**Kick-off: servo motor with built-in drive electronics**

Our customer builds packaging machines, hires them out and pays for their upkeep. Feed and format axes now use a motor with its inverter in a distant cabinet, and the cables between them cause many of the faults. We are to supply one unit: a servo motor with holding brake, position feedback, inverter and controller. Plan for 3,000 a year. It is a mid-priced product: cost matters, but a breakdown costs the customer more than a small saving brings.

**Performance**
- 2 N m continuously at standstill, 5 N m peak, and at least 1.5 N m at 1,500 rpm.
- 48 V supply, 320 W continuous input. The supply absorbs braking energy.
- Hold 2 N m with all power off.
- Resolve the shaft angle to 0.1°.
- Carry 300 N sideways at the middle of the shaft end and 100 N along it, either way. Bearings last 15,000 h at 1,500 rpm.

**Fits to the machine**
- Plate with a 60 mm H7 recess and four M5 threads on a 75 mm circle, screwed up from the motor's side. The plate is aluminium, at least 250 x 250 x 6 mm.
- Clamping hubs for a plain 11 k6 shaft end, 23 mm long.
- Existing leads: one keyed M23 for 48 V, 24 V logic, an enable line from the stop circuit, and earth; M12 A-coded, five-pole, for CAN in, CAN out and limit switches.

**Limits**
- 215 mm long with the shaft, 80 mm wide, 125 mm high without mating plugs.
- 3 kg.
- 40 °C surroundings, hosed down: IP65.

**Upkeep**
A fitter must change the whole unit with a hex key. In the workshop, any circuit board outside the winding must be replaceable without pressing the motor apart.

Processes and suppliers are open.

The designer's answer:

## What the numbers ask for

Two loads size the unit. One is heat: 2 N m at standstill, all day, at 40 °C. The other is the 300 N side load, which acts 11.5 mm in front of the flange face. The 5 N m peak sizes the current path and little else.

## Direct drive or a gear stage

A 5:1 planetary stage would let a 0.4 N m motor do the work, but at 7,500 rpm, with backlash and another wearing part in machines whose repairs the customer pays for. Without gears, 2 N m on a 38 mm bore and a 50 mm stack needs 2 / (2π x 0.019² x 0.05) = 18 kPa of shear at the air gap. That is moderate for a closed motor, so the rotor sits directly on the output shaft.

## Where the electronics go

Everything could stand in line behind the motor. An upright control board would add some 15 to 20 mm to the 193 mm length and use up nearly all of the 215 mm. It would also need fifteen wires to the three signal ports.

I split the electronics instead. The power board stands against the rear wall, with the heat sink behind it. The control board hangs under a lid, in a tray that reaches forward over the stator, and the M12 contacts are soldered straight into it. Set directly on the stator housing, the tray would take up its heat, so about 10 mm of air lies between them. A neck at the rear carries the tray.

## A 62 mm stator between four screws

The M5 screws go in from behind the flange, so the corners of shield and stator housing are stepped back for heads and key. That leaves a 62 mm bore, with 1.9 mm of wall at the stepped corners.

The motor has twelve teeth and ten poles. A one-piece stator would need a winding needle in every slot. I split it into an inner star of teeth and an outer yoke ring. Bobbins are wound outside with 20 turns of 0.95 mm wire, pushed on the teeth and shut in by the yoke.

I estimate 0.245 N m/A hot, so 2 N m takes 8.2 A and 5 N m, with some saturation, about 21 A. Four coils make a phase: 80 turns x 0.125 m of 0.71 mm² wire is about 0.33 Ω hot, and 3 x 8.2² x 0.33 gives 67 W of copper loss. At 1,500 rpm the cold motor induces 0.26 x 157 / 3 x √6 = 33 V between lines, which leaves room under 48 V.

Ten 3 mm neodymium magnets are glued to flats on the rotor and bound with 0.3 mm of glass tape. The running gap is 0.4 mm.

## Shaft, bearings and brake

The front bearing is a 6003 centred 9 mm behind the flange face, the rear one a 6001 at 118 mm. The front one carries 300 x 129.5 / 109 = 356 N, the rear one 56 N. The front bearing is held both ways. The rear one slides against a wave spring, because housing and shaft expand differently.

The C45 shaft is weakest at its 11 mm end, beside the shoulder. There 300 N x 11.5 mm gives 26 MPa of bending and 5 N m gives 19 MPa of shear, or 42 MPa combined. Tripled for the sharp corner, that is 126 MPa, against some 250 MPa that C45 stands in endless reversed bending.

The brake is a bought spring-applied unit of 2.5 N m. Behind the rear bearing it would sit beside the angle sensor, so it goes in front, with bearing and hub between them. Its disc floats on a square hub, so both faces grip wherever the shaft stands. When the enable line opens, the brake should close in about 20 ms and the gate drivers shut down after 80 ms, so a hanging load is held throughout that stop. If the 48 V fails as well, the load is free until the brake has closed. How far it drops must be worked out, and the customer asked whether the supply can bridge those 20 ms.

A magnet on the shaft's rear end is to face a 14-bit sensor: 360 / 16,384 = 0.022° a count.

## Castings, sheets and joints at 3,000 a year

Front shield, stator housing and drive housing are A356, poured in steel dies and treated to T6. Milling the drive housing from a block would turn most of the block into chips. Lid, rear cover and heat sink have thin walls or fins, so they are pressure die castings in A380. The three kinds of lamination, 300,000 a year each, pay for progressive dies.

Four M4 x 108 tie screws pull shield and stator housing onto the drive housing. At about 3.9 kN each, friction on the rear joint's land holds 4 x 3,900 x 0.15 x 0.033 = 77 N m, against 5.

## Keeping water out

Both spigots carry 1.5 mm O-rings in 1.2 mm of room, a squeeze of 20%. Foam gaskets of 1.2 mm under lid and cover close to 0.8 mm, where metal pads stop them. Threads in the rear wall are blind. At the shaft, the front bearing's own lip is the only seal; a separate shaft seal would need more length in front of the bearing.

## Leads inside the case

Phase, thermistor and brake leads pass through a silicone grommet below the rear bearing, rise behind the encoder board and end in plugs on the power board. No two of these plugs are alike. Two ribbons run to the control board, with enough slack for the lid to stand on its rear edge. Continuous input is 320 / 48 = 6.7 A, well inside the M23 port's 25 A contacts.

## Building it and opening it again

The rotor is first built into the front shield. The drive housing, with rear bearing and brake, then stands on its rear joint, and the wound housing goes on. Last, the front end comes down and its shaft is pressed into the rear bearing. A ram on the shaft's shoulder and an anvil under the inner ring keep that force out of the balls. Encoder, cover and lid follow.

On the machine, four M5 screws, the hub's clamp and the plugs release the unit. In the workshop, the control board comes away with the lid, and the power board with the cover; the encoder board is then in reach. For a new bearing, brake or winding, the rating plate's rivets must come out and the motor be pressed apart; for all but the front bearing, the motor leads must lose their plugs too.

## Check against the brief

- **2 N m at standstill:** to be tested, and the tightest point. I estimate about 110 °C in the winding and 80 °C at the case, and the controller cuts the current back from 85 °C on the power board. At some shaft angles one phase carries √2 x 8.2 = 11.6 A and twice the mean heat; its temperature must be worked out before release. Metal at 80 °C burns a hand in about a second, so the lid carries a yellow hot-surface sign, 20 mm square, beside the signal ports, and the manual must call for a guard that lets air through wherever the machine leaves the case in reach.
- **5 N m peak:** shaft and joints meet it; torque at 21 A to be tested.
- **1.5 N m at 1,500 rpm:** to be tested; by heat alone I expect 1.7, and slightly less under the 320 W limit.
- **48 V, 320 W:** to be tested. 267 W of output at 1.7 N m, 48 W in the copper and 7 W in brake and boards make 322 W before iron loss, so 1.7 N m exceeds the limit and the controller must cap the input; the same sum gives 280 W at the 1.5 N m asked for.
- **Holding 2 N m:** 2.5 N m rated, but not shown for a hot case; the maker must state the torque at 90 °C. The brake holds a load; it is not for stopping against peak torque.
- **0.1° resolution:** not shown yet. A 14-bit sensor gives 0.022°, but its chip must still be added to the model. Accuracy depends on how the magnet is centred.
- **Shaft loads and 15,000 h:** fatigue life met. With the spring's 50 N added to a 100 N pull, the front bearing sees about 460 N; (6,000 / 460)³ million turns is about 25,000 h. Grease life in a case of 80 to 90 °C is to be tested.
- **Machine plate, hub and leads:** plate and hub met. The pilot is 60 j6, the holes are 5.5 mm on a 75 mm circle, the shaft end is 11 k6 x 23 mm, and the ports are M23 and M12. Whether the M23's seven pins, key and wiring suit the existing lead must be asked of the customer.
- **Size:** met, 193 x 71.8 x 111.1 mm, over the rating plate's rivet and the power port.
- **Mass:** not shown. I estimate 2.7 kg of 3, to which the capacitors and the longer, sealed front end, not in the model yet, must be added.
- **IP65:** not met; the bearing lip is the weak spot, as it stops dust and splashes but not a hose. Before release, a radial seal must go in front of the bearing. One for a 17 mm shaft is commonly 7 mm wide, and only 2 mm are free between the shield's lip and the shaft's retaining ring, so the unit must grow by at least 5 mm; 215 - 193 = 22 mm are left for that. The bearing's new place and load, and the seal's friction and grease, must be worked out, and the whole case then tested with a hose. The model does not have this seal.
- **Upkeep:** met for exchange and boards.
- **Cost:** not costed; castings, tools and bought parts must be priced first.

design.py (build123d, millimetres) builds the pieces and their assembly, and ends with product, the parts list, where each made piece names the folder of its shop programs. Its other words: bodies: what moves as one, the first standing still; joins: how the copies of a body hold; joints: a tree, each at 0 in the pose drawn; holds_by: the pair that keeps a setting, or hand, or load; stops: copies that meet at the end of a range; cables: drawn only; order: each copy with the way it comes from, and how far; show: about six seconds of the product at work; stands: false if it is held, hung or bolted down; mounted: what a wall, door or bench holds; in_place: wound, tied or threaded where it sits; yearly: how many are made in a year; spec: the ratings, loads, sizes and flows of such a product; drives: what moves each axis; tools: tool points with their payload; tolerances: datums, sizes and fits that matter, by piece. Part 1 of 3:

FILE: design.py
"""Integrated servo drive, frame 70: a 2 N m, ten-pole motor with brake, encoder, inverter and controller, on 48 V."""

from functools import cache
from math import copysign, cos, hypot, prod, radians, sin, sqrt, tan

from build123d import *

# Stations (_Y) run back from the flange face; heights (_Z) and radii (_R) run from the motor's axis.
FRAME = 70
HALF = FRAME / 2
AXIS_HEIGHT = HALF
STOCK = 1  # on the poured castings' faces that are machined
LEAD_IN = 0.5
PITCH = {2.5: 0.45, 3: 0.5, 4: 0.7}
CLEARANCE = {2.5: 2.7, 3: 3.4, 4: 4.5, 5: 5.5}

# Front shield: IEC 60072 flange FF75 with a 60 j6 pilot
FLANGE_THICK, FLANGE_CORNER = 9, 3.5
BOLT_CIRCLE = 75
BOLT_SEAT_D = 9.5  # milled behind the flange for an M5 socket head
PILOT_R, PILOT_HIGH, PILOT_INNER_R, PILOT_LEDGE_Y = 30, 2.5, 27.2, -1
DISH_R, DISH_FLOOR_R, DISH_Y = 25.8, 24, 2.5
LIP_R, LIP_OUTER_R, LIP_Y = 14.5, 17.8, 1
TIE_X, TIE_Z, TIE_SEAT_Y, TIE_NOTCH = 30.5, 16.5, 6, 7.6
TIE_HEAD, TIE_KEY, TIE_SHANK, TIE_LONG, TIE_ROLLED = (7, 3), (3, 1.9), 3.55, 108, 16
TIE_POINT = 0.6
MARK_X, MARK_Z, MARK_D, MARK_DEEP = 16.5, 29.7, 6, 0.2  # ejector pads
SHIELD_STEP, STEP_FILLET, SHIELD_DRAFT = 22.2, 4.3, 2
SHIELD_WEB_Y, SHIELD_HUB_R, SHIELD_HUB_Y, SHIELD_ROOM_R = 7.5, 21, 19, 28.4
SHIELD_RIB, SHIELD_RIB_Y, SHIELD_BORE_R, SHIELD_BORE_Y = 2.5, 14, 28.8, 21.5  # the bore clears the bobbins

# Spigots with their O-rings
BORE_R, SPIGOT_R, SPIGOT_LONG, SOCKET_DEEP = 31, 30.98, 4.5, 5
CLOCK_AT = (TIE_Z, -TIE_X)  # the dowel that clocks each spigot
SEAL_CORD, GROOVE_DEEP, GROOVE_WIDE, GROOVE_FROM = 1.5, 1.2, 2, 1.2
GROOVE_R = BORE_R - GROOVE_DEEP

# Stator housing
BODY_Y, BODY_DRAFT, BODY_CORNER, BODY_STEP, STEP_END_Y = 23, 0.5, 4.5, 22, 94
BODY_ROOM_R, BODY_ROOM_Y, BODY_MOUTH_R = 30.1, 87, 28.6
PIN_Y, PIN_ANGLE, PIN_R, PIN_LONG, NOTCH_R = 53, 75, 29.9, 6, 29.8  # the stator's pin, from below and behind a tooth

# Drive housing with neck and tray
DRIVE_Y, DRIVE_END_Y, LAND_R, LAND_HIGH = 105, 131, 34.5, 0.3
TOP_Z, TOP_BEVEL = 60.2, (4.8, 3.8)
TRAY_Y, TRAY_HALF, TRAY_CORNER, TRAY_Z, TRAY_TOP_Z, TRAY_EDGE = 32, 30, 6, 44.5, 54, 1.5
NECK_Y, NECK_Z, FLARE_Y, EAR_Y = 93, 35.4, 110.5, 115
RIM_SIDE_Y, RIM_Y, RIM_HALF = 124.5, 128.5, 22
WALL, TRAY_FLOOR_Z, NECK_FLOOR_Z = 3.2, 47.7, 38.4
CORE_AT, CORE_D, CORE_DEEP = 28, 7, 8  # pockets that thin the corners
POCKET_END_Y, SCREW_LAND = 125, 6.7
NECK_CLEAR_Z, MOUTH_DEEP = 35.7, 1.2  # milled to clear the stator housing and the lid's lip
BRAKE_FLOOR_Y, BULKHEAD_Y, BAY_TOP_Z = 112, 116.5, 50
REAR_HUB_R, REAR_HUB_Y, REAR_LIP_R = 17, 125.5, 10.5
WINDOW_WIDE, WINDOW_HIGH, WINDOW_Z = 22, 8.4, -24.7  # for the motor's leads
GROMMET_LONG, GROMMET_TIGHT, GROMMET_RIM = 3.2, 0.25, (1.2, 0.6, 1.2)  # the rim at the sides, above and below, and its thickness
TIE_BOSS_D, TIE_BOSS_Y, TIE_THREAD = 8, 121.5, 12.2
COVER_THREAD, LID_THREAD, BOARD_THREAD, EARTH_THREAD, WALL_THREAD = 8.1, 8.7, 5.8, 6.5, 5.9  # three pitches past each screw's tip

# Lid
GASKET, GASKET_GAP, GASKET_WIDE = 1.2, 0.8, 3.1  # closed-cell foam, squeezed by a third down to metal pads
LID_Z, LID_TOP_Z, LID_FLAT, LID_EDGE_Z, LID_SEAT_Z, LID_DRAFT, LID_EDGE = TRAY_TOP_Z + GASKET_GAP, 61, 23.5, 59.7, 57.5, 2, 0.6
LID_PLAY, LID_LIP, LID_LIP_DEEP, LID_CEILING_Z, LID_PAD_D = 0.3, 1.4, 1.6, 58.2, 6.6
LID_FRONT_SCREW, LID_REAR_SCREW, SEAT_R = (24.5, 38.4), (30.3, 118.3), 4.5
PORT_X, PORT_PITCH, PORT_Y = 11.5, 25, 77
PORT_D, PORT_HEX, PORT_HEX_HIGH, PORT_COLLAR, PORT_SHANK, PORT_BOSS_Z = 12, 15, 2.2, 0.9, 6, 55.6  # M12 x 1, IEC 61076-2-101
PORT_PIN_R, PORT_PIN_D, PORT_TAIL, INSERT_R, SLEEVE_R = 2.5, 1, 11, 4.1, 4.7
PORT_KEY, PORT_KEY_R, PORT_PLAY = 1.4, 3.4, 0.1  # the A-coding's key, to the front between pins 1 and 2
MALE_HIGH, FEMALE_HIGH, FEMALE_D, CAP_D, CAP_HIGH, CAP_SLOT_ANGLE = 10.5, 8.5, 14, 14.5, 5.5, 32
SERVICE_AT, SERVICE_D, SERVICE_HEAD, SERVICE_HIGH, SERVICE_SLOT_ANGLE = (-9.5, 87), 16, 22.5, 3, -28  # M16 x 1.5
LAMP_AT, LAMP_D, LAMP_DOME, LAMP_SEAT, LAMP_STEM_D, LAMP_LONG = (-10, 50.5), 5, 0.4, 1, 3, 6.5
STRIP_SIZE, STRIP_Y, FOIL = (39, 5.8), 35.6, 0.2
HEAT_SIGN = ((-11, 112), (20, 20))  # hot surface, ISO 7010 W017

# Rear cover and heat sink
COVER_Y, COVER_END_Y, COVER_DRAFT, COVER_EDGE = DRIVE_END_Y + GASKET_GAP, 152, 1.5, 0.4
COVER_WALL_Y, COVER_SCREW_X, COVER_SCREW_Z, COVER_SEAT_Y, COVER_BOSS_R, COVER_POCKET = 149, 28.5, (-28.5, 48), 137, 5.8, 8.6
COVER_PAD, COVER_PAD_OUT = 7, 0.9  # the screws pull down on these pads
PAD_HALF, PAD_Z = 19, 61.3
INLET_Y, TURRET_R, TURRET_Z, INLET_SEAT_Z, INLET_BOSS_Z, INLET_THREAD_D = 149, 13.5, 41, 60.4, 53, 20  # M20 x 1.5
INLET_D, INLET_BORE, INLET_BASE_HIGH, INLET_HIGH, INLET_PIN_R, INLET_PIN_D = 23, 19.8, 4.3, 15.7, 4.4, 2  # M23 x 1
INLET_KEY = (2, 1.3, 12.5)  # wide, deep and high, to the front
EARTH_AT, EARTH_Y, LUG_THICK, LUG_LONG, EARTH_WASHER = (19.5, 45.7), 136, 0.8, 7, 0.4
DOWEL_Z, DOWEL_D, DOWEL_SLIP, DOWEL_LONG, DOWEL_DEEP = 55, 3, 3.1, 8, 3.5
SINK_Y, SINK_END_Y, SINK_HALF, SINK_TOP_Z = COVER_END_Y + 0.4, 170, 24.8, 59.4
SINK_END_HALF, SINK_END_Z = 23, 57
SINK_BOTTOM_Z, SINK_BASE, SINK_STOCK, SINK_PITCH, SINK_GAP, SINK_NOTCH, TURRET_PLAY = -32, 3.6, 0.4, 7.4, 5.2, 8, 0.6
SINK_SEAT_Y, SINK_SEAT_Z, SINK_SEAT_SIZE, SINK_STEP_Z = COVER_END_Y + 2, -2, (47, 54), 30  # the milled seat on the cover's back
SINK_SCREW_X, SINK_SCREW_Z, SINK_BOSS_D = 19.5, (-19.5, 15), 6.4

# Rating plate and labels, on the right side
PLATE_Y, PLATE_Z, PLATE_SIZE, PLATE_THICK, RIVET_SPAN, RIVET_D, RIVET_HOLE = 56, -11, (98, 24), 0.6, 90, 2, 4.2
TYPE_LABEL, SIDE_LABEL, SLIP_CORNER = ((48, 9.5), (44, 15)), ((122, 8), (11, 32)), 1

# Shaft: IEC 60072 end 11 k6 x 23, with a 60 degree centre and M4 thread
SHAFT_R, SHAFT_LONG, CENTRE_D, CENTRE_THREAD = 5.5, 23, 7.4, 10
FRONT_BEARING, FRONT_BEARING_Y, BEARING_SEAL_R = (17, 35, 10), 4, 14
SEAT_SEAL_Y = 9  # the O-ring round the front bearing
SHIM_BORE, SHIM, BORE_RING_THICK = 25, 0.5, 1.5  # the shim is chosen to take up the front bearing's end play
SHIM_Y = FRONT_BEARING_Y + FRONT_BEARING[2]
REAR_BEARING, REAR_BEARING_Y, WAVE_GAP = (12, 28, 8), 114, 1.5
REAR_BEARING_END_Y = REAR_BEARING_Y + REAR_BEARING[2]
REAR_SEAT_END_Y = REAR_BEARING_END_Y + WAVE_GAP
SHOULDER_R, CORE_SEAT_R, HUB_SEAT_R, SHAFT_END_Y = 11, 9.5, 7, 122.5
CORE_KEY, CORE_KEY_PLAY, TAB_R, CORE_KEYWAY_R = 3, 0.04, 8.3, 8.1  # the rotor stack's tab and its keyway
BEARING_TIGHT, PRESS_TIGHT, SHRINK_TIGHT, GLUE_GAP = 0.005, 0.02, 0.025, 0.02  # on the radius
FRONT_SEAT_R, REAR_SEAT_R = FRONT_BEARING[0] / 2 + BEARING_TIGHT, REAR_BEARING[0] / 2 + BEARING_TIGHT
SHAFT_RING, BORE_RING = (8.1, 1.1), (18.5, 1.6)  # groove radius and width, DIN 471-17 and DIN 472-35
BORE_GROOVE_Y = SHIM_Y + SHIM + BORE_RING_THICK - BORE_RING[1]

# Stator and rotor
TEETH, POLES, SHEET, SHEETS, STACK_Y = 12, 10, 0.5, 100, 28
STACK = SHEET * SHEETS
STACK_END_Y = STACK_Y + STACK
STATOR_BORE_R, TOOTH_HALF, TIP_HALF, TIP_R, SLOT_R, TIP_BRIDGE, TOOTH_SEAT = 19, 2, 3.4, 19.6, 28.3, 0.5, 0.5
BOBBIN_WALL, BOBBIN_FLANGE, BOBBIN_PLAY, BOBBIN_DRAFT, BOBBIN_TONGUE, SADDLE_HIGH, COIL_GAP = 0.85, 0.9, 0.05, 0.5, 4.4, 1.2, 0.2
POST_HIGH, POST_SIZE, POST_NECK, PEG_D, PEG_HIGH = 6, (2.8, 6.6, 1.6), 3.2, 1.4, 3.2
COIL_BUILD, WIRE_D, LEAD_R, LEAD_SPAN = (2.4, 3.8), 0.95, 19.1, 4.6  # the build at the inner and at the outer flange
COIL_R = (TIP_R + BOBBIN_FLANGE, SLOT_R - BOBBIN_PLAY - BOBBIN_FLANGE)
ROTOR_FLAT_R, MAGNET_R, MAGNET_WIDE, NIB_HIGH, BAND = 15.3, 18.3, 8.8, 0.7, 0.3
ROTOR_BORE_R = CORE_SEAT_R + PRESS_TIGHT / 2
BALANCE_R, BALANCE_THICK, BALANCE_EDGE = 17.5, 3, 0.3
BALANCE_BORE_R = CORE_SEAT_R - PRESS_TIGHT / 2  # bored under size, so that the brass still grips on a hot rotor

# Brake and encoder
BRAKE_Y, BRAKE_END_Y, BRAKE_R, BRAKE_CIRCLE_R, BRAKE_PLATE, BRAKE_DISC, BRAKE_AIR = 89, 113, 25, 21.5, 2, 3, 0.1
BRAKE_NOSE, BRAKE_LEAD_X, BRAKE_LEAD_Z = 0.5, (6.7, 8.7), -22.4
BRAKE_BORE_R, BRAKE_PIN_ANGLE, DISC_Y = 12, 30, BRAKE_Y + BRAKE_PLATE + BRAKE_AIR
BRAKE_PIN_DEEP, BRAKE_PIN_DRILL = 2.7, DOWEL_D - 0.2  # the dowel stops on the step of its hole, and the brake shuts it in
HUB_R, HUB_SQUARE, HUB_PLAY, HUB_LONG = 11.5, 19.5, 0.05, 12
HUB_RING, HUB_RING_LAND, HUB_END_PLAY = (6.7, 1.1), 1.2, 0.1  # groove radius and width, DIN 471-14, and the land behind it
HUB_RING_Y = BRAKE_Y + HUB_LONG + HUB_END_PLAY
KEY, KEY_LONG, KEY_DEEP = 5, 10, 3  # DIN 6885 A 5 x 5 x 10
HOLDER_R, HOLDER_HIGH, HOLDER_STEM_R, HOLDER_STEM, TARGET = 4.5, 3.7, 2, 6, (6, 2.5)
ENCODER_Y, ENCODER_SIZE, ENCODER_SCREW_X = 128.4, (50, 20), 21.5

# Boards: the upright ones have x across and y up, the control board has x across and y as the station
BOARD = 1.6
RING_Y, RING_R, LEAD_OUT_Z = STACK_END_Y + POST_HIGH, (13.5, 29), 26.7
PHASE_PITCH, PROBE_X, PROBE_Z = 3.5, (7, 9), 25.2
POWER_LEAD, SIGNAL_LEAD, PROBE_LEAD, RIBBON = 2.2, 1.3, 1, 0.8
# The motor's leads rise 2 or more in front of the capacitors, then behind the encoder board; the phases keep 10 from its sensor.
FOOT_Y, RISER_Y, PHASE_BOW_Y = 130, 131.7, 138
POWER_Y, POWER_HALF, POWER_Z, POWER_NOTCH = 145.5, 29.5, (-29.5, 39), 21.2
POWER_SCREW_AT = ((17, -24.5), (18.5, 20))
BRIDGE_Z, BRIDGE_PITCH, FET_SPAN, FET = 4, 14.4, 6.8, (5, 6, 1)
COLD_Y, COLD_SIZE, THERMAL_PAD = 147.7, (46, 12), 1.5
CONTROL_Z, CONTROL_HALF, CONTROL_Y, CONTROL_TAIL = 51, 25.5, (47, 122.5), (21.8, 106)
CONTROL_SCREWS = [(s * x, y) for x, y in ((19.5, 64.5), (17, 116.5)) for s in (-1, 1)]

# Board plugs: name, ways a row, rows, pitch, tail diameter, shroud (long, wide, high), mated height
PLUGS = {
    "Motor": ("MR30 3-way 30 A", 3, 1, PHASE_PITCH, 1.6, (13, 6, 8), 14),
    "Supply": ("XT30 2-way 30 A", 2, 1, 5, 2, (11, 6, 8), 14),
    "Logic": ("XH 2-way 3 A", 2, 1, 2.5, 0.9, (7.4, 5.8, 7), 9.8),
    "Brake": ("PH 2-way 2 A", 2, 1, 2, 0.7, (6, 4.5, 6), 8),
    "Probe": ("ZH 2-way 1 A", 2, 1, 1.5, 0.6, (4.5, 3.5, 4.5), 5.6),
    "Link": ("1.27 mm IDC 16-way 1 A", 8, 2, 1.27, 0.6, (14, 5, 4), 5.5),
    "Sensor": ("1.27 mm IDC 6-way 1 A", 3, 2, 1.27, 0.6, (7.6, 5, 4), 5.5),
}
POWER_PLUGS = {"motor": ("Motor", 0, 33), "supply": ("Supply", -17.5, 30), "logic": ("Logic", 25.3, 30.2), "link": ("Link", 14.2, 35.5),
               "brake": ("Brake", 12, 28.5), "probe": ("Probe", -10, 35.5)}
CONTROL_PLUGS = {"link": ("Link", 6, 112), "sensor": ("Sensor", -9, 112)}
ENCODER_PLUG = ("Sensor", -14, 4)

SIGNS = [(a, b) for a in (-1, 1) for b in (-1, 1)]
TIES = [(a * TIE_X, b * TIE_Z) for a, b in SIGNS]
BOLTS = [(a * BOLT_CIRCLE / sqrt(8), b * BOLT_CIRCLE / sqrt(8)) for a, b in SIGNS]
LID_SCREWS = [(s * x, y) for x, y in (LID_FRONT_SCREW, LID_REAR_SCREW) for s in (-1, 1)]
COVER_SCREWS = [(s * COVER_SCREW_X, z) for z in COVER_SCREW_Z for s in (-1, 1)]
DOWELS = [(s * COVER_SCREW_X, DOWEL_Z) for s in (-1, 1)]
POWER_SCREWS = [(s * x, z) for x, z in POWER_SCREW_AT for s in (-1, 1)]
SINK_SCREWS = [(s * SINK_SCREW_X, z) for z in SINK_SCREW_Z for s in (-1, 1)]
ENCODER_SCREWS = [(s * ENCODER_SCREW_X, 0) for s in (-1, 1)]
BRAKE_PIN, *BRAKE_SCREWS = [(BRAKE_CIRCLE_R * cos(radians(a)), BRAKE_CIRCLE_R * sin(radians(a))) for a in (BRAKE_PIN_ANGLE, 90, 210, 330)]
# The connection ring lies with its leads at the bottom.
PHASE_LEADS = [(k * PHASE_PITCH, -LEAD_OUT_Z) for k in (-1, 0, 1)]
PROBE_LEADS = [(-x, -PROBE_Z) for x in reversed(PROBE_X)]
BRAKE_LEADS = [(x, BRAKE_LEAD_Z) for x in BRAKE_LEAD_X]
PORTS = [(PORT_X, PORT_Y + k * PORT_PITCH) for k in (-1, 0, 1)]
# Pins 1 to 5 of a male port; a female one is its mirror image.
PORT_PINS = [(PORT_PIN_R * cos(radians(a)), PORT_PIN_R * sin(radians(a))) for a in (225, 315, 45, 135)] + [(0, 0)]
INLET_PINS = [(INLET_PIN_R * cos(radians(a)), INLET_PIN_R * sin(radians(a))) for a in range(30, 360, 60)] + [(0, 0)]
RIVETS_Y = [PLATE_Y + s * RIVET_SPAN / 2 for s in (-1, 1)]
TOOTH_ANGLES = [(k + 0.5) * 360 / TEETH for k in range(TEETH)]
POLE_ANGLES = [k * 360 / POLES for k in range(POLES)]
FETS = [(k * BRIDGE_PITCH + s * FET_SPAN / 2, BRIDGE_Z) for k in (-1, 0, 1) for s in (-1, 1)]
UP = (Align.CENTER, Align.CENTER, Align.MIN)
DOWN = (Align.CENTER, Align.CENTER, Align.MAX)


def slope(degrees):
    return tan(radians(degrees))


def turned(x, y, degrees):
    a = radians(degrees)
    return x * cos(a) - y * sin(a), x * sin(a) + y * cos(a)


def outward(degrees):
    """The way from the axis at one of the stator's angles."""
    x, y = turned(1, 0, degrees)
    return [x, 0, -y]


def across(station, zero, way=1):
    """The plane across the axis at a station, on a piece whose origin is at station zero; it faces back (1) or forward (-1)."""
    return Plane((0, station - zero, 0), x_dir=(-way, 0, 0), z_dir=(0, way, 0))


def level(z, zero):
    """The level plane at a height, with x across and y as the station."""
    return Plane((0, -zero, z))


def beneath(z, zero):
    """The same plane facing down; its x runs the other way."""
    return Plane((0, -zero, z), x_dir=(-1, 0, 0), z_dir=(0, 0, -1))


def flipped(places):
    return [(-x, y) for x, y in places]


def upright(zero):
    """The plane along the axis, with x as the station and y as the height."""
    return Plane((0, -zero, 0), x_dir=(0, 1, 0), z_dir=(1, 0, 0))


def both(half):
    """A whole outline from its right half."""
    return half + [(-x, *rest) for x, *rest in reversed(half)]


def outline(plane, corners, grow=0):
    """A sketch through corners (x, y) or (x, y, radius), grown all round."""
    with BuildSketch(plane) as sketch:
        Polygon(*[c[:2] for c in corners], align=None)
        for x, y, *radius in corners:
            if radius:
                fillet(sketch.vertices().sort_by_distance((x, y, 0))[0], radius[0])
        if grow:
            offset(amount=grow)
    return sketch.sketch


def discs(plane, places, diameter):
    with BuildSketch(plane) as sketch:
        with Locations(*places):
            Circle(diameter / 2)
    return sketch.sketch


def pads(plane, places, long, wide, radius):
    with BuildSketch(plane) as sketch:
        with Locations(*places):
            RectangleRounded(long, wide, radius)
    return sketch.sketch


def tap_drill_depth(size, deep):
    return deep + 2 * PITCH[size]


@cache
def tapped(size, deep):
    """The room of a blind metric thread with its tap drill, pointing down."""
    with BuildPart() as hole:
        Cylinder(size / 2, deep, align=DOWN)
        Cylinder((size - PITCH[size]) / 2, tap_drill_depth(size, deep), align=DOWN)
    return hole.part


def square_section(half, corner):
    return both([(half - corner, -half, 1), (half, corner - half, 1), (half, half - corner, 1), (half - corner, half, 1)])


def tall_section():
    """The rear block's section at its joint."""
    wide, high = TOP_BEVEL
    return both([(HALF - BODY_CORNER, -HALF, 1), (HALF, BODY_CORNER - HALF, 1), (HALF, TOP_Z - high, 1), (HALF - wide, TOP_Z, 1)])


def body_half(station):
    """Half the stator housing's width, which grows to the rear with its draft."""
    return HALF - (DRIVE_Y - station) * slope(BODY_DRAFT)


def block_half(station):
    return HALF - (DRIVE_END_Y + STOCK - station) * slope(BODY_DRAFT)


def tray_half(station):
    return TRAY_HALF + (station - TRAY_Y) * slope(BODY_DRAFT)


def tray_pocket(inset=0):
    """The tray's opening in plan, which keeps clear of the lid's screws; inset moves it inward all round."""
    wall, land = WALL + inset, SCREW_LAND + inset
    (front_x, front_y), (rear_x, rear_y) = LID_FRONT_SCREW, LID_REAR_SCREW
    lobe_y, waist_y = front_y + land, rear_y - SCREW_LAND - 0.4 * inset
    return both([(front_x - land, TRAY_Y + wall, 3 - inset), (front_x - land, lobe_y, 5 + inset), (tray_half(lobe_y) - wall, lobe_y, 3 - inset),
                 (tray_half(waist_y) - wall, waist_y - 3, 4 - inset), (rear_x - land, waist_y + 1, 4 + inset),
                 (rear_x - land, POCKET_END_Y - inset, 5 - inset)])


def bay_section(top_z=None):
    """The opening between drive housing and rear cover; it keeps clear of the cover's screws."""
    side, lobe = HALF - WALL, COVER_SCREW_X - COVER_BOSS_R
    low, high = COVER_SCREW_Z[0] + COVER_BOSS_R, COVER_SCREW_Z[1] - COVER_BOSS_R
    return both([(lobe, -side, 2.5), (lobe, low, 5), (side, low, 2.5), (side, high, 2.5), (lobe, high, 4), (lobe, top_z or TOP_Z - WALL, 2.5)])


def groove_section(root_y):
    """A spigot's outside from its root, with the O-ring's groove and a lead-in."""
    start, end = root_y + GROOVE_FROM, root_y + SPIGOT_LONG
    return [(SPIGOT_R, root_y), (SPIGOT_R, start), (GROOVE_R, start), (GROOVE_R, start + GROOVE_WIDE), (SPIGOT_R, start + GROOVE_WIDE),
            (SPIGOT_R, end - LEAD_IN), (SPIGOT_R - LEAD_IN, end)]


def bore_mouth(station):
    """A spigot's bore at its mouth, with the lead-in for the O-ring."""
    return [(BORE_R + LEAD_IN, station), (BORE_R, station + LEAD_IN)]


# ---------------------------------------------------------------- castings

@cache
def front_shield_casting():
    end = BODY_Y + SPIGOT_LONG + STOCK
    seat_r = FRONT_BEARING[1] / 2 - STOCK
    step = [(SHIELD_STEP, -HALF, 0.9), (SHIELD_STEP, -SHIELD_STEP, STEP_FILLET), (HALF, -SHIELD_STEP, 0.9)]
    with BuildPart() as casting:
        extrude(outline(across(FLANGE_THICK, 0, -1), square_section(HALF, FLANGE_CORNER)), FLANGE_THICK + STOCK, taper=1)
        extrude(outline(across(FLANGE_THICK, 0), both(step + [(x, -z, r) for x, z, r in reversed(step)])), BODY_Y + STOCK - FLANGE_THICK, taper=SHIELD_DRAFT)
        nose = -PILOT_HIGH - STOCK
        revolve(outline(Plane.XY, [(0, nose), (PILOT_R + STOCK, nose), (PILOT_R + STOCK + 0.2, 0), (BORE_R + STOCK + 0.25, BODY_Y), (BORE_R + STOCK, end),
                                   (0, end)]), Axis.Y)
        # the dish round the bearing's lip
        revolve(outline(Plane.XY, [(0, nose), (PILOT_INNER_R - STOCK, nose), (DISH_R, PILOT_LEDGE_Y), (DISH_FLOOR_R, DISH_Y, 1.5),
                                   (LIP_OUTER_R + 0.8, DISH_Y, 1.2),
                                   (LIP_OUTER_R - 0.2, LIP_Y - STOCK), (0, LIP_Y - STOCK)]), Axis.Y, mode=Mode.SUBTRACT)
        # the room for the end turns and the bearing's hub
        revolve(outline(Plane.XY, [(0, LIP_Y - STOCK), (LIP_R - STOCK - 0.3, LIP_Y - STOCK), (LIP_R - STOCK, FRONT_BEARING_Y + STOCK),
                                   (seat_r - 0.6, FRONT_BEARING_Y + STOCK), (seat_r, SHIELD_HUB_Y),
                                   (SHIELD_HUB_R, SHIELD_HUB_Y), (SHIELD_HUB_R + 0.6, SHIELD_WEB_Y, 2), (SHIELD_ROOM_R - 0.8, SHIELD_WEB_Y, 2),
                                   (SHIELD_ROOM_R, end), (0, end)]), Axis.Y, mode=Mode.SUBTRACT)
        with BuildSketch(across(SHIELD_WEB_Y - 1, 0)):
            with PolarLocations((SHIELD_HUB_R + SHIELD_ROOM_R) / 2, 4, 45):
                Rectangle(SHIELD_ROOM_R - SHIELD_HUB_R + 2, SHIELD_RIB + 1)
        extrude(amount=SHIELD_RIB_Y - SHIELD_WEB_Y + 1, taper=3)
        # notches for the tie screws' heads
        notches = [(x + (TIE_NOTCH / 2 if x > 0 else -TIE_NOTCH / 2), z) for x, z in TIES]
        extrude(pads(across(nose, 0), notches, 2 * TIE_NOTCH + 0.6, TIE_NOTCH + 0.6, TIE_NOTCH / 2 + 0.2), TIE_SEAT_Y - nose, taper=2, mode=Mode.SUBTRACT)
        extrude(discs(across(-STOCK, 0), [(a * MARK_X, b * MARK_Z) for a, b in SIGNS], MARK_D), STOCK + MARK_DEEP, taper=5, mode=Mode.SUBTRACT)
    return casting.part


def shield_front_profile():
    """What the lathe leaves of the flange side, from the outside in."""
    return [(PILOT_R, 0), (PILOT_R, LEAD_IN - PILOT_HIGH), (PILOT_R - LEAD_IN, -PILOT_HIGH), (PILOT_INNER_R, -PILOT_HIGH), (PILOT_INNER_R, PILOT_LEDGE_Y),
            (LIP_OUTER_R + 1, PILOT_LEDGE_Y), (LIP_OUTER_R + 1, LIP_Y), (LIP_R, LIP_Y), (LIP_R, FRONT_BEARING_Y + 1)]


def make_front_shield():
    seat_r, ring_y = FRONT_BEARING[1] / 2, BORE_GROOVE_Y
    groove_r, groove = BORE_RING
    end = BODY_Y + SPIGOT_LONG
    with BuildPart() as shield:
        add(front_shield_casting())
        revolve(outline(Plane.XY, [(0, -5), (FRAME, -5), (FRAME, 0), *shield_front_profile(), (0, FRONT_BEARING_Y + 1)]), Axis.Y, mode=Mode.SUBTRACT)
        revolve(outline(Plane.XY, [(FRAME, BODY_Y), *groove_section(BODY_Y), (SHIELD_HUB_R, end), (SHIELD_HUB_R, end + 2), (FRAME, end + 2)]), Axis.Y,
                mode=Mode.SUBTRACT)
        extrude(discs(across(SHIELD_BORE_Y, 0), [(0, 0)], 2 * SHIELD_BORE_R), end - SHIELD_BORE_Y, mode=Mode.SUBTRACT)
        # bearing seat 35 H7 with the grooves of its retaining ring and O-ring
        revolve(outline(Plane.XY, [(0, FRONT_BEARING_Y), (seat_r, FRONT_BEARING_Y), (seat_r, ring_y), (groove_r, ring_y), (groove_r, ring_y + groove),
                                   (seat_r, ring_y + groove),
                                   (seat_r, SHIELD_HUB_Y - LEAD_IN), (seat_r + LEAD_IN, SHIELD_HUB_Y), (0, SHIELD_HUB_Y)]), Axis.Y, mode=Mode.SUBTRACT)
        with BuildSketch():
            with Locations((seat_r, SEAT_SEAL_Y)):
                Rectangle(2 * GROOVE_DEEP, GROOVE_WIDE)
        revolve(axis=Axis.Y, mode=Mode.SUBTRACT)
        extrude(discs(across(FLANGE_THICK, 0), BOLTS, BOLT_SEAT_D), BODY_Y, mode=Mode.SUBTRACT)
        with Locations(across(0, 0, -1)):
            with Locations(*BOLTS):
                CounterSinkHole(CLEARANCE[5] / 2, CLEARANCE[5] / 2 + LEAD_IN, FLANGE_THICK + 0.1, 90)
        extrude(discs(across(TIE_SEAT_Y, 0), TIES, CLEARANCE[4]), BODY_Y, mode=Mode.SUBTRACT)
        extrude(discs(across(BODY_Y, 0, -1), [CLOCK_AT], DOWEL_D), DOWEL_DEEP, mode=Mode.SUBTRACT)
        with Locations(Plane((HALF, RIVETS_Y[0], PLATE_Z), z_dir=(1, 0, 0))):
            Cylinder(RIVET_D / 2, RIVET_HOLE, align=DOWN, mode=Mode.SUBTRACT)
    return shield.part


@cache
def corner_step():
    """The step along one corner of the stator housing, which leaves room for a mounting screw and its key."""
    with BuildPart() as step:
        with BuildSketch(across(BODY_Y - 1, BODY_Y)):
            Rectangle(HALF, HALF)
        extrude(amount=STEP_END_Y - BODY_Y + 1, taper=BODY_DRAFT)
        fillet(step.edges().sort_by(Axis.Y)[4:], STEP_FILLET)
    return step.part


@cache
def stator_housing_casting():
    zero, front, joint, end = BODY_Y, BODY_Y - STOCK, DRIVE_Y + STOCK, DRIVE_Y + SPIGOT_LONG + STOCK
    with BuildPart() as casting:
        extrude(outline(across(joint, zero, -1), square_section(body_half(joint), BODY_CORNER)), joint - front, taper=BODY_DRAFT)
        with Locations(*[(a * (BODY_STEP + HALF / 2), 0, b * (BODY_STEP + HALF / 2)) for a, b in SIGNS]):
            add(corner_step(), mode=Mode.SUBTRACT)
        extrude(discs(across(joint, zero), [(0, 0)], 2 * (BORE_R + STOCK + 0.25)), end - joint, taper=3)
        revolve(outline(level(0, zero), [(0, front), (BORE_R - STOCK, front), (BODY_MOUTH_R, end), (0, end)]), Axis.Y, mode=Mode.SUBTRACT)
    return casting.part


def make_stator_housing():
    zero, end = BODY_Y, DRIVE_Y + SPIGOT_LONG
    with BuildPart() as housing:
        add(stator_housing_casting())
        revolve(outline(level(0, zero), [(0, zero - 2), (FRAME, zero - 2), (FRAME, zero), *bore_mouth(zero), (BORE_R, STACK_END_Y),
                                         (BODY_ROOM_R, STACK_END_Y), (BODY_ROOM_R, BODY_ROOM_Y), (0, BODY_ROOM_Y)]), Axis.Y, mode=Mode.SUBTRACT)
        revolve(outline(level(0, zero), [(FRAME, DRIVE_Y), *groove_section(DRIVE_Y), (0, end), (0, end + 2), (FRAME, end + 2)]), Axis.Y, mode=Mode.SUBTRACT)
        extrude(discs(across(zero, zero), TIES, CLEARANCE[4]), DRIVE_Y - zero, mode=Mode.SUBTRACT)
        extrude(discs(across(zero, zero, -1), [CLOCK_AT], DOWEL_SLIP), DOWEL_DEEP - DOWEL_LONG - 0.5, mode=Mode.SUBTRACT)
        extrude(discs(across(DRIVE_Y, zero, -1), [CLOCK_AT], DOWEL_D), DOWEL_DEEP, mode=Mode.SUBTRACT)
        extrude(discs(Plane((0, PIN_Y - zero, 0), z_dir=outward(PIN_ANGLE)), [(0, 0)], DOWEL_D), FRAME, mode=Mode.SUBTRACT)
        with Locations(Plane((HALF, RIVETS_Y[1] - zero, PLATE_Z), z_dir=(1, 0, 0))):
            Cylinder(RIVET_D / 2, RIVET_HOLE, align=DOWN, mode=Mode.SUBTRACT)
    return housing.part


def rim_corners():
    """The plan of the lid's seat, where it is let into the rear block."""
    return both([(HALF + 1, FLARE_Y - 1), (HALF + 1, RIM_SIDE_Y), (RIM_HALF + RIM_Y - RIM_SIDE_Y, RIM_SIDE_Y, 2), (RIM_HALF, RIM_Y, 2)])


@cache
def tray_room():
    """The inside of tray and neck, open to the top."""
    zero = DRIVE_Y
    with BuildPart() as room:
        extrude(outline(beneath(TRAY_TOP_Z + STOCK, zero), tray_pocket()), TRAY_TOP_Z + STOCK - NECK_FLOOR_Z, taper=3)
        fillet(room.faces().sort_by(Axis.Z)[0].edges(), 1.5)
        floor = [(TRAY_Y, TRAY_FLOOR_Z), (NECK_Y + WALL, TRAY_FLOOR_Z, 2), (NECK_Y + WALL + 0.5, NECK_FLOOR_Z - 1), (TRAY_Y, NECK_FLOOR_Z - 1)]
        extrude(outline(upright(zero), floor), HALF, both=True, mode=Mode.SUBTRACT)
    return room.part


@cache
def lead_window():
    """The way of the motor's leads through the bulkhead."""
    with BuildPart() as window:
        extrude(pads(across(BULKHEAD_Y, DRIVE_Y, -1), [(0, WINDOW_Z)], WINDOW_WIDE, WINDOW_HIGH, 2), BULKHEAD_Y - DRIVE_Y - SOCKET_DEEP + STOCK, taper=3)
    return window.part


@cache
def drive_housing_casting():
    zero, joint, face = DRIVE_Y, DRIVE_END_Y + STOCK, DRIVE_Y + LAND_HIGH
    seat_r, step, lip = REAR_BEARING[1] / 2 - STOCK, zero + SOCKET_DEEP - STOCK, REAR_SEAT_END_Y - STOCK
    with BuildPart() as casting:
        # the rear block: full height behind the flare, the stator's square in front of it
        extrude(outline(across(joint, zero, -1), tall_section()), joint - FLARE_Y, taper=BODY_DRAFT)
        flare = [(tray_half(FLARE_Y), FLARE_Y), (block_half(EAR_Y) + 1, EAR_Y + 1), (HALF + 1, FLARE_Y)]
        for way in (-1, 1):
            extrude(outline(level(0, zero), [(way * x, y) for x, y in flare]), FRAME, both=True, mode=Mode.SUBTRACT)
        loft([outline(level(TRAY_TOP_Z + STOCK, zero), rim_corners()), outline(level(TOP_Z + 1, zero - 0.4), rim_corners())], mode=Mode.SUBTRACT)
        extrude(outline(across(joint, zero, -1), square_section(HALF, BODY_CORNER)), joint - face, taper=BODY_DRAFT)
        add(tray_body())
        extrude(discs(across(face, zero, -1), [(0, 0)], 2 * LAND_R + 0.1), LAND_HIGH + STOCK, taper=5)
        # the rooms
        add(tray_room(), mode=Mode.SUBTRACT)
        add(bay_room(), mode=Mode.SUBTRACT)
        revolve(outline(level(0, zero), [(0, zero - STOCK), (BORE_R - STOCK, zero - STOCK), (BORE_R - STOCK - 0.3, step), (BODY_MOUTH_R, step),
                                         (BODY_MOUTH_R - 0.2, BRAKE_FLOOR_Y), (seat_r, BRAKE_FLOOR_Y), (seat_r - 0.5, lip),
                                         (REAR_LIP_R + 0.2, lip), (REAR_LIP_R, REAR_HUB_Y), (0, REAR_HUB_Y)]), Axis.Y, mode=Mode.SUBTRACT)
        add(lead_window(), mode=Mode.SUBTRACT)
        extrude(discs(across(face, zero), [(a * CORE_AT, b * CORE_AT) for a, b in SIGNS], CORE_D), CORE_DEEP, taper=4, mode=Mode.SUBTRACT)
    return casting.part


@cache
def tray_body():
    """Tray and neck, solid."""
    zero = DRIVE_Y
    with BuildPart() as tray:
        extrude(outline(level(TRAY_Z - 1, zero), both([(TRAY_HALF, TRAY_Y, TRAY_CORNER), (tray_half(FLARE_Y), FLARE_Y)])), TRAY_TOP_Z + STOCK - TRAY_Z + 1)
        underside = Plane((0, NECK_Y - zero, TRAY_Z), z_dir=(0, slope(BODY_DRAFT), 1))
        split(bisect_by=underside)
        fillet(tray.faces().sort_by(Axis.Z)[0].edges().sort_by(Axis.Y)[:-1], TRAY_EDGE)
        extrude(outline(level(HALF - 3, zero), both([(tray_half(NECK_Y), NECK_Y, 2), (tray_half(FLARE_Y), FLARE_Y)])), TRAY_FLOOR_Z - HALF + 3)
        face = DRIVE_Y + LAND_HIGH
        extrude(outline(upright(zero), [(NECK_Y - 1, NECK_Z + 0.2), (face, NECK_Z), (face, 0), (NECK_Y - 1, 0)]), HALF, both=True, mode=Mode.SUBTRACT)
    return tray.part


@cache
def bay_room():
    """The room behind the bulkhead with its hub and bosses, open to the rear."""
    zero, joint = DRIVE_Y, DRIVE_END_Y + STOCK
    with BuildPart() as room:
        extrude(outline(across(joint, zero, -1), bay_section(BAY_TOP_Z)), joint - BULKHEAD_Y, taper=2.5)
        fillet(room.faces().sort_by(Axis.Y)[0].edges(), 1.5)
        floor = across(BULKHEAD_Y, zero)
        extrude(discs(floor, [(0, 0)], 2 * REAR_HUB_R + 1), REAR_HUB_Y - BULKHEAD_Y, taper=3, mode=Mode.SUBTRACT)
        extrude(discs(floor, ENCODER_SCREWS, 7.2), ENCODER_Y + STOCK - BULKHEAD_Y, taper=3, mode=Mode.SUBTRACT)
        extrude(pads(floor, [(x * 0.85, z) for x, z in ENCODER_SCREWS], 6, 3, 0.8), REAR_HUB_Y - BULKHEAD_Y - 1, taper=3, mode=Mode.SUBTRACT)
        extrude(discs(floor, TIES, TIE_BOSS_D + 1), TIE_BOSS_Y - BULKHEAD_Y, taper=2.5, mode=Mode.SUBTRACT)
    return room.part


def make_drive_housing():
    zero, seat_r = DRIVE_Y, REAR_BEARING[1] / 2
    spigot_end = zero + SOCKET_DEEP
    with BuildPart() as housing:
        add(drive_housing_casting())
        # land, spigot bore 62 H7, brake seat and bearing seat 28 H7
        revolve(outline(level(0, zero), [(0, zero - STOCK), (LAND_R + 0.5, zero - STOCK), (LAND_R + 0.5, zero), *bore_mouth(zero), (BORE_R, spigot_end),
                                         (BRAKE_R + 0.05, spigot_end),
                                         (BRAKE_R + 0.05, BRAKE_END_Y), (seat_r + LEAD_IN, BRAKE_END_Y), (seat_r, BRAKE_END_Y + LEAD_IN),
                                         (seat_r, REAR_SEAT_END_Y), (0, REAR_SEAT_END_Y)]),
                Axis.Y, mode=Mode.SUBTRACT)
        extrude(pads(across(DRIVE_END_Y, zero), [(0, 0)], 3 * FRAME, 3 * FRAME, 1), STOCK, mode=Mode.SUBTRACT)
        extrude(outline(level(TRAY_TOP_Z, zero), [(x, TRAY_Y - 1 if y < FLARE_Y else y, *r) for x, y, *r in rim_corners()]), STOCK, mode=Mode.SUBTRACT)
        extrude(discs(across(ENCODER_Y, zero), ENCODER_SCREWS, 8), STOCK, mode=Mode.SUBTRACT)
        # the neck's underside, the tray's mouth and the stepped hole of the brake's dowel
        extrude(pads(across(zero, zero, -1), [(0, 0)], 2 * FRAME, 2 * NECK_CLEAR_Z, 1), zero - TRAY_Y, mode=Mode.SUBTRACT)
        extrude(outline(level(TRAY_TOP_Z, zero), tray_pocket()), -MOUTH_DEEP, mode=Mode.SUBTRACT)
        for diameter, deep in ((BRAKE_PIN_DRILL, BULKHEAD_Y - BRAKE_END_Y), (DOWEL_D, BRAKE_PIN_DEEP)):
            extrude(discs(across(BRAKE_END_Y, zero, -1), [BRAKE_PIN], diameter), -deep, mode=Mode.SUBTRACT)
        extrude(discs(across(BRAKE_END_Y, zero), BRAKE_SCREWS, CLEARANCE[3]), BULKHEAD_Y - BRAKE_END_Y, mode=Mode.SUBTRACT)
        for plane, places, size, deep in ((across(zero, zero, -1), TIES, 4, TIE_THREAD), (across(DRIVE_END_Y, zero), COVER_SCREWS, 4, COVER_THREAD),
                                          (across(ENCODER_Y, zero), ENCODER_SCREWS, 2.5, BOARD_THREAD),
                                          (level(TRAY_TOP_Z, zero), LID_SCREWS[2:], 4, LID_THREAD)):
            with Locations(plane):
                with Locations(*places):
                    add(tapped(size, deep), mode=Mode.SUBTRACT)
        extrude(discs(across(DRIVE_END_Y, zero, -1), DOWELS, DOWEL_D), DOWEL_DEEP, mode=Mode.SUBTRACT)
        extrude(discs(across(zero, zero, -1), [CLOCK_AT], DOWEL_SLIP), DOWEL_DEEP - DOWEL_LONG - 0.5, mode=Mode.SUBTRACT)
        extrude(discs(level(TRAY_Z - 1, zero), LID_SCREWS[:2], 4), TRAY_TOP_Z - TRAY_Z + 1, mode=Mode.SUBTRACT)
    return housing.part


@cache
def lid_casting():
    zero, side_y, rear_y = TRAY_Y, RIM_SIDE_Y - LID_PLAY, RIM_Y - LID_PLAY
    plan = both([(TRAY_HALF, TRAY_Y, TRAY_CORNER), (tray_half(FLARE_Y), FLARE_Y, 3), (block_half(EAR_Y), EAR_Y, 2), (block_half(side_y), side_y, 1),
                 (RIM_HALF + rear_y - side_y, side_y, 2.3), (RIM_HALF, rear_y, 1.7)])
    (front_x, front_y), (rear_x, rear_y) = LID_FRONT_SCREW, LID_REAR_SCREW
    seats = [[(front_x - SEAT_R, zero - 5), (front_x - SEAT_R, front_y + SEAT_R, SEAT_R), (HALF + 5, front_y + SEAT_R), (HALF + 5, zero - 5)],
             [(HALF + 5, rear_y - 19), (rear_x - SEAT_R, rear_y - 3.5, SEAT_R), (rear_x - SEAT_R, rear_y + 12), (HALF + 5, rear_y + 12)]]
    with BuildPart() as casting:
        extrude(outline(level(LID_Z, zero), plan), LID_TOP_Z - LID_Z, taper=LID_DRAFT)
        fall = (LID_TOP_Z - LID_EDGE_Z) / (TRAY_HALF - LID_FLAT)
        for way in (-1, 1):
            split(bisect_by=Plane((way * LID_FLAT, 0, LID_TOP_Z), z_dir=(-way * fall, 0, -1)))
        fillet(casting.edges().filter_by(Axis.Y).group_by(Axis.Z)[-1], 8)
        upper = casting.edges().filter_by(lambda edge: edge.bounding_box().min.Z > LID_SEAT_Z)
        fillet(upper.filter_by(lambda edge: edge.length < 60 or abs(edge.center().X) > TRAY_HALF - 3), LID_EDGE)
        for way in (-1, 1):
            for seat in seats:
                corners = [(way * x, *rest) for x, *rest in seat]
                extrude(outline(beneath(LID_TOP_Z, zero), corners, 0.4), LID_TOP_Z - LID_SEAT_Z, taper=8, mode=Mode.SUBTRACT)
        # lip, screw pads, hollow and bosses
        extrude(outline(level(LID_Z, zero), tray_pocket(LID_PLAY)), -LID_LIP_DEEP)
        extrude(discs(level(LID_Z, zero), LID_SCREWS, LID_PAD_D), -GASKET_GAP)
        extrude(outline(level(LID_Z - LID_LIP_DEEP, zero), tray_pocket(LID_PLAY + LID_LIP)), LID_CEILING_Z - LID_Z + LID_LIP_DEEP, taper=4, mode=Mode.SUBTRACT)
        ceiling = beneath(LID_CEILING_Z, zero)
        extrude(discs(ceiling, flipped(PORTS), PORT_D + 5), LID_CEILING_Z - PORT_BOSS_Z, taper=6)
        extrude(discs(ceiling, flipped([SERVICE_AT]), SERVICE_D + 5), LID_CEILING_Z - PORT_BOSS_Z, taper=6)
        extrude(discs(ceiling, flipped(CONTROL_SCREWS), 6.2), LID_CEILING_Z - CONTROL_Z - BOARD, taper=4)
        for places, core in ((PORTS, PORT_D - 2), ([SERVICE_AT], SERVICE_D - 2.5)):
            extrude(discs(beneath(LID_TOP_Z, zero), flipped(places), core + 0.3), LID_TOP_Z - PORT_BOSS_Z, taper=4, mode=Mode.SUBTRACT)
    return casting.part


def make_lid():
    zero = TRAY_Y
    with BuildPart() as lid:
        add(lid_casting())
        top = level(LID_TOP_Z, zero)
        for places, diameter in ((PORTS, PORT_D), ([SERVICE_AT], SERVICE_D), (LID_SCREWS, CLEARANCE[4]), ([LAMP_AT], LAMP_STEM_D)):
            extrude(discs(top, places, diameter), TRAY_TOP_Z - LID_TOP_Z, mode=Mode.SUBTRACT)
        extrude(discs(top, [LAMP_AT], LAMP_D), -LAMP_SEAT, mode=Mode.SUBTRACT)
        with Locations(*[Location((x, y - zero, CONTROL_Z + BOARD), (180, 0, 0)) for x, y in CONTROL_SCREWS]):
            add(tapped(2.5, BOARD_THREAD), mode=Mode.SUBTRACT)
    return lid.part


@cache
def turret(zero, grow=0):
    """The round seat of the power port, which stands out behind the cover."""
    radius = TURRET_R + grow
    with BuildPart() as seat:
        plan = both([(radius + 0.5, COVER_Y), (radius, INLET_Y + radius, radius - 0.5)])
        extrude(outline(level(TURRET_Z - grow - 1, zero), plan), PAD_Z - TURRET_Z + 2 * grow + 2)
        split(bisect_by=Plane((0, COVER_Y - zero, PAD_Z + 3 * grow), z_dir=(0, -slope(COVER_DRAFT), -1)))
        split(bisect_by=Plane((0, COVER_END_Y - zero, TURRET_Z - grow), z_dir=(0, -slope(2), 1)))
    return seat.part

@cache
def inlet_niche():
    """The room under the power port, which narrows to the rear with its draft."""
    zero, front, rear, floor = COVER_Y, INLET_Y - TURRET_R, INLET_Y + TURRET_R, TURRET_Z + WALL
    fall = (rear - front) * slope(2)
    with BuildPart() as niche:
        extrude(outline(upright(zero), [(front, floor - fall / 2), (rear, floor + fall / 2), (rear, INLET_BOSS_Z), (front, INLET_BOSS_Z + fall)]),
                TURRET_R, both=True)
        half = TURRET_R - WALL
        plan = both([(TURRET_R, front), (TURRET_R - 0.4, COVER_WALL_Y), (half + 0.5, COVER_WALL_Y), (half, INLET_Y + half, half - 2)])
        extrude(outline(level(TURRET_Z, zero), plan), TOP_Z - TURRET_Z, mode=Mode.INTERSECT)
    return niche.part


@cache
def cover_room():
    """The inside of the rear cover with its bosses, open to the front."""
    zero = COVER_Y
    with BuildPart() as room:
        extrude(outline(across(zero, zero), bay_section()), COVER_WALL_Y - zero, taper=2.5)
        fillet(room.faces().sort_by(Axis.Y)[-1].edges(), 1)
        floor = across(COVER_WALL_Y, zero, -1)
        extrude(discs(level(INLET_BOSS_Z - 1, zero), [(0, INLET_Y)], 2 * TURRET_R - 1), TOP_Z - INLET_BOSS_Z + 1, mode=Mode.SUBTRACT)
        add(inlet_niche())
        extrude(pads(floor, [(0, BRIDGE_Z)], *COLD_SIZE, 2), COVER_WALL_Y - COLD_Y, taper=10, mode=Mode.SUBTRACT)
        for places, diameter in ((POWER_SCREWS, 7.4), (SINK_SCREWS, SINK_BOSS_D)):
            extrude(discs(floor, places, diameter), COVER_WALL_Y - POWER_Y, taper=5, mode=Mode.SUBTRACT)
        extrude(pads(floor, [(EARTH_AT[0] + 1.5, EARTH_AT[1])], 10, 6.9, 3.3), COVER_WALL_Y - EARTH_Y, taper=2, mode=Mode.SUBTRACT)
    return room.part


@cache
def rear_cover_casting():
    zero = COVER_Y
    with BuildPart() as casting:
        extrude(outline(across(zero, zero), tall_section()), COVER_END_Y - zero, taper=COVER_DRAFT)
        fillet(casting.faces().sort_by(Axis.Y)[-1].edges(), COVER_EDGE)
        extrude(outline(across(zero, zero), both([(PAD_HALF + 1.5, TOP_Z - 1), (PAD_HALF - 1, PAD_Z)])), COVER_END_Y - zero, taper=COVER_DRAFT)
        add(turret(zero))
        add(cover_room(), mode=Mode.SUBTRACT)
        # pads that limit the gasket's squeeze, and the heat sink's seat
        outward = [(x + copysign(COVER_PAD_OUT, x), z + copysign(COVER_PAD_OUT, z)) for x, z in COVER_SCREWS]
        extrude(pads(across(zero, zero, -1), outward, COVER_PAD, COVER_PAD, 2), GASKET_GAP)
        extrude(pads(across(COVER_END_Y, zero), [(0, SINK_SEAT_Z)], *SINK_SEAT_SIZE, 4), SINK_SEAT_Y + SINK_STOCK - COVER_END_Y, taper=10)
        # counterbores for the screws and the core of the port's thread
        back, rise = across(COVER_END_Y, zero, -1), DOWEL_Z - COVER_SCREW_Z[1] - 1.7
        upper = pads(back, [(x, z + rise / 2) for x, z in COVER_SCREWS[2:]], COVER_POCKET, COVER_POCKET + rise, COVER_POCKET / 2 - 0.1)
        for pockets in (discs(back, COVER_SCREWS[:2], COVER_POCKET), upper):
            extrude(pockets, COVER_END_Y - COVER_SEAT_Y, taper=2, mode=Mode.SUBTRACT)
        extrude(discs(beneath(PAD_Z, zero), [(0, INLET_Y)], INLET_THREAD_D - 2), PAD_Z - INLET_BOSS_Z, taper=3, mode=Mode.SUBTRACT)
    return casting.part


def make_rear_cover():
    zero = COVER_Y
    with BuildPart() as cover:
        add(rear_cover_casting())
        extrude(discs(level(INLET_SEAT_Z, zero), [(0, INLET_Y)], 2 * TURRET_R + 1), 2, mode=Mode.SUBTRACT)
        extrude(discs(level(INLET_BOSS_Z, zero), [(0, INLET_Y)], INLET_THREAD_D), TOP_Z, mode=Mode.SUBTRACT)
        extrude(discs(across(DRIVE_END_Y, zero), COVER_SCREWS, CLEARANCE[4]), COVER_SEAT_Y - DRIVE_END_Y, mode=Mode.SUBTRACT)
        extrude(discs(across(zero, zero), DOWELS, DOWEL_SLIP), COVER_SEAT_Y - zero, mode=Mode.SUBTRACT)
        extrude(pads(across(SINK_SEAT_Y, zero), [(0, SINK_SEAT_Z)], *SINK_SEAT_SIZE, 1), SINK_STOCK, mode=Mode.SUBTRACT)
        # every thread is blind, so that no hole leads through the wall
        for plane, places, deep in ((across(EARTH_Y, zero, -1), [EARTH_AT], EARTH_THREAD), (across(POWER_Y, zero, -1), POWER_SCREWS, WALL_THREAD),
                                    (across(SINK_SEAT_Y, zero), SINK_SCREWS, WALL_THREAD)):
            with Locations(plane):
                with Locations(*places):
                    add(tapped(3, deep), mode=Mode.SUBTRACT)
    return cover.part


@cache
def sink_recess(floor):
    """The step in the heat sink's base, for the seat on the cover."""
    low, front = SINK_BOTTOM_Z - 5, SINK_Y - 1
    with BuildPart() as recess:
        extrude(outline(upright(SINK_Y), [(front, low), (floor, low), (floor, SINK_STEP_Z), (front, SINK_STEP_Z + floor - front)]), HALF, both=True)
    return recess.part


@cache
def heat_sink_casting():
    zero, deep = SINK_Y, SINK_END_Y - SINK_SEAT_Y - SINK_BASE
    with BuildPart() as casting:
        loft([outline(across(zero, zero), both([(SINK_HALF, SINK_BOTTOM_Z, 1.5), (SINK_HALF, SINK_TOP_Z, 1.5)])),
              outline(across(SINK_END_Y, zero), both([(SINK_END_HALF, SINK_BOTTOM_Z + 1, 1.5), (SINK_END_HALF, SINK_END_Z, 1.5)]))], ruled=True)
        add(turret(zero, TURRET_PLAY), mode=Mode.SUBTRACT)
        add(sink_recess(SINK_SEAT_Y - SINK_STOCK), mode=Mode.SUBTRACT)
        # the gaps between the fins, and the outer fins' notches for the screws
        back, foot, head = across(SINK_END_Y, zero, -1), SINK_BOTTOM_Z - 3, SINK_END_Z - 2
        gaps = [(2.5 * SINK_PITCH, foot, head, deep)]
        for x, shallow in ((0.5 * SINK_PITCH, 4), (1.5 * SINK_PITCH, 7)):
            gaps += [(x, foot, TURRET_Z - 3, deep), (x, TURRET_Z - 1, head, shallow)]
        for x, bottom, top, depth in gaps:
            extrude(pads(back, [(s * x, (bottom + top) / 2) for s in (-1, 1)], SINK_GAP, top - bottom, 1.2), depth, taper=2, mode=Mode.SUBTRACT)
        extrude(pads(back, [(copysign(SINK_END_HALF, x), z) for x, z in SINK_SCREWS], 2 * SINK_GAP, SINK_NOTCH, 1.2), deep, taper=2, mode=Mode.SUBTRACT)
    return casting.part


def make_heat_sink():
    """Its milled base lies on the cover's seat, on a film of thermal paste."""
    zero = SINK_Y
    with BuildPart() as sink:
        add(heat_sink_casting())
        extrude(outline(across(SINK_SEAT_Y, zero, -1), both([(HALF, -HALF), (HALF, SINK_STEP_Z)])), SINK_STOCK, mode=Mode.SUBTRACT)
        extrude(discs(across(SINK_SEAT_Y, zero), SINK_SCREWS, CLEARANCE[3]), SINK_BASE, mode=Mode.SUBTRACT)
    return sink.part


# ---------------------------------------------------------------- rotor and stator

def shaft_profile():
    """The shaft's outside as (radius, station), from the output end."""
    front_r, rear_r = FRONT_SEAT_R, REAR_SEAT_R
    core_r, hub_r = CORE_SEAT_R + PRESS_TIGHT, HUB_SEAT_R + PRESS_TIGHT / 2
    groove_r, groove = SHAFT_RING
    shoulder_y, core_y, core_end = FRONT_BEARING_Y + FRONT_BEARING[2], STACK_Y - BALANCE_THICK, STACK_END_Y + BALANCE_THICK
    hub_groove_r, hub_groove_end = HUB_RING[0], HUB_RING_Y + HUB_RING[1]
    hub_end = hub_groove_end + HUB_RING_LAND
    return [(SHAFT_R - 0.8, -SHAFT_LONG), (SHAFT_R, 0.8 - SHAFT_LONG), (SHAFT_R, 0), (front_r - LEAD_IN, 0), (front_r, LEAD_IN),
            (front_r, FRONT_BEARING_Y - groove), (groove_r, FRONT_BEARING_Y - groove), (groove_r, FRONT_BEARING_Y), (front_r, FRONT_BEARING_Y),
            # behind the front bearing
            (front_r, shoulder_y), (SHOULDER_R - 0.3, shoulder_y), (SHOULDER_R, shoulder_y + 0.3), (SHOULDER_R, core_y), (core_r, core_y), (core_r, core_end),
            (CORE_SEAT_R - 0.3, core_end + 1), (CORE_SEAT_R - 0.3, BRAKE_Y), (hub_r, BRAKE_Y), (hub_r, HUB_RING_Y), (hub_groove_r, HUB_RING_Y),
            (hub_groove_r, hub_groove_end), (hub_r, hub_groove_end), (hub_r, hub_end), (HUB_SEAT_R - 0.2, hub_end + 0.8),
            (HUB_SEAT_R - 0.2, REAR_BEARING_Y), (rear_r, REAR_BEARING_Y), (rear_r, SHAFT_END_Y - LEAD_IN), (rear_r - LEAD_IN, SHAFT_END_Y)]


def make_shaft():
    with BuildPart() as shaft:
        revolve(outline(Plane.XZ, [(0, -SHAFT_LONG), *shaft_profile(), (0, SHAFT_END_Y)]), Axis.Z)
        with Locations(Location((0, 0, -SHAFT_LONG), (180, 0, 0))):
            add(tapped(4, CENTRE_THREAD), mode=Mode.SUBTRACT)
            Cone(0.1, CENTRE_D / 2, (CENTRE_D / 2 - 0.1) / slope(30), align=DOWN, mode=Mode.SUBTRACT)
        # the seat of the magnet holder, and the keyways of brake hub and rotor stack
        with Locations((0, 0, SHAFT_END_Y)):
            Cylinder(HOLDER_STEM_R, HOLDER_STEM + 1, align=DOWN, mode=Mode.SUBTRACT)
            Cone(0.1, HOLDER_STEM_R + LEAD_IN, (HOLDER_STEM_R + LEAD_IN - 0.1) / slope(30), align=DOWN, mode=Mode.SUBTRACT)
        with BuildSketch(Plane((HUB_SEAT_R - KEY_DEEP, 0, BRAKE_Y + HUB_LONG / 2), x_dir=(0, 0, 1), z_dir=(1, 0, 0))):
            SlotOverall(KEY_LONG, KEY)
        extrude(amount=KEY_DEEP + 1, mode=Mode.SUBTRACT)
        with BuildSketch(Plane((CORE_KEYWAY_R, 0, (STACK_Y + BRAKE_Y) / 2), x_dir=(0, 0, 1), z_dir=(1, 0, 0))):
            SlotCenterToCenter(BRAKE_Y - STACK_Y, CORE_KEY)
        extrude(amount=CORE_KEY, mode=Mode.SUBTRACT)
    return shaft.part


def star_corners():
    """Twelve teeth, whose tips are joined by thin bridges."""
    bridge_x = sqrt((STATOR_BORE_R + TIP_BRIDGE) ** 2 - TIP_HALF ** 2) + 0.05
    side = [(SLOT_R + TOOTH_SEAT, TOOTH_HALF), (TIP_R, TOOTH_HALF), (TIP_R, TIP_HALF), (bridge_x, TIP_HALF)]
    tooth = [(x, -y) for x, y in reversed(side)] + side
    return [turned(x, y, a) for a in TOOTH_ANGLES for x, y in tooth]


def make_tooth_lamination():
    with BuildPart() as lamination:
        with BuildSketch():
            Polygon(*star_corners(), align=None)
            Circle(STATOR_BORE_R, mode=Mode.SUBTRACT)
        extrude(amount=SHEET)
    return lamination.part


def yoke_corners():
    """The yoke's inside: a flat over each bobbin, with a seat for the tooth's end."""
    floor, flank = SLOT_R + TOOTH_SEAT - SHRINK_TIGHT, TOOTH_HALF + GLUE_GAP
    seat = [(SLOT_R, -flank), (floor, -flank), (floor, flank), (SLOT_R, flank), (SLOT_R, SLOT_R * slope(180 / TEETH))]
    return [turned(x, y, a) for a in TOOTH_ANGLES for x, y in seat]


def notch_corners():
    half = DOWEL_SLIP / 2
    return [turned(x, y, PIN_ANGLE) for x, y in ((NOTCH_R, -half), (BORE_R + 0.6, -half), (BORE_R + 0.6, half), (NOTCH_R, half))]
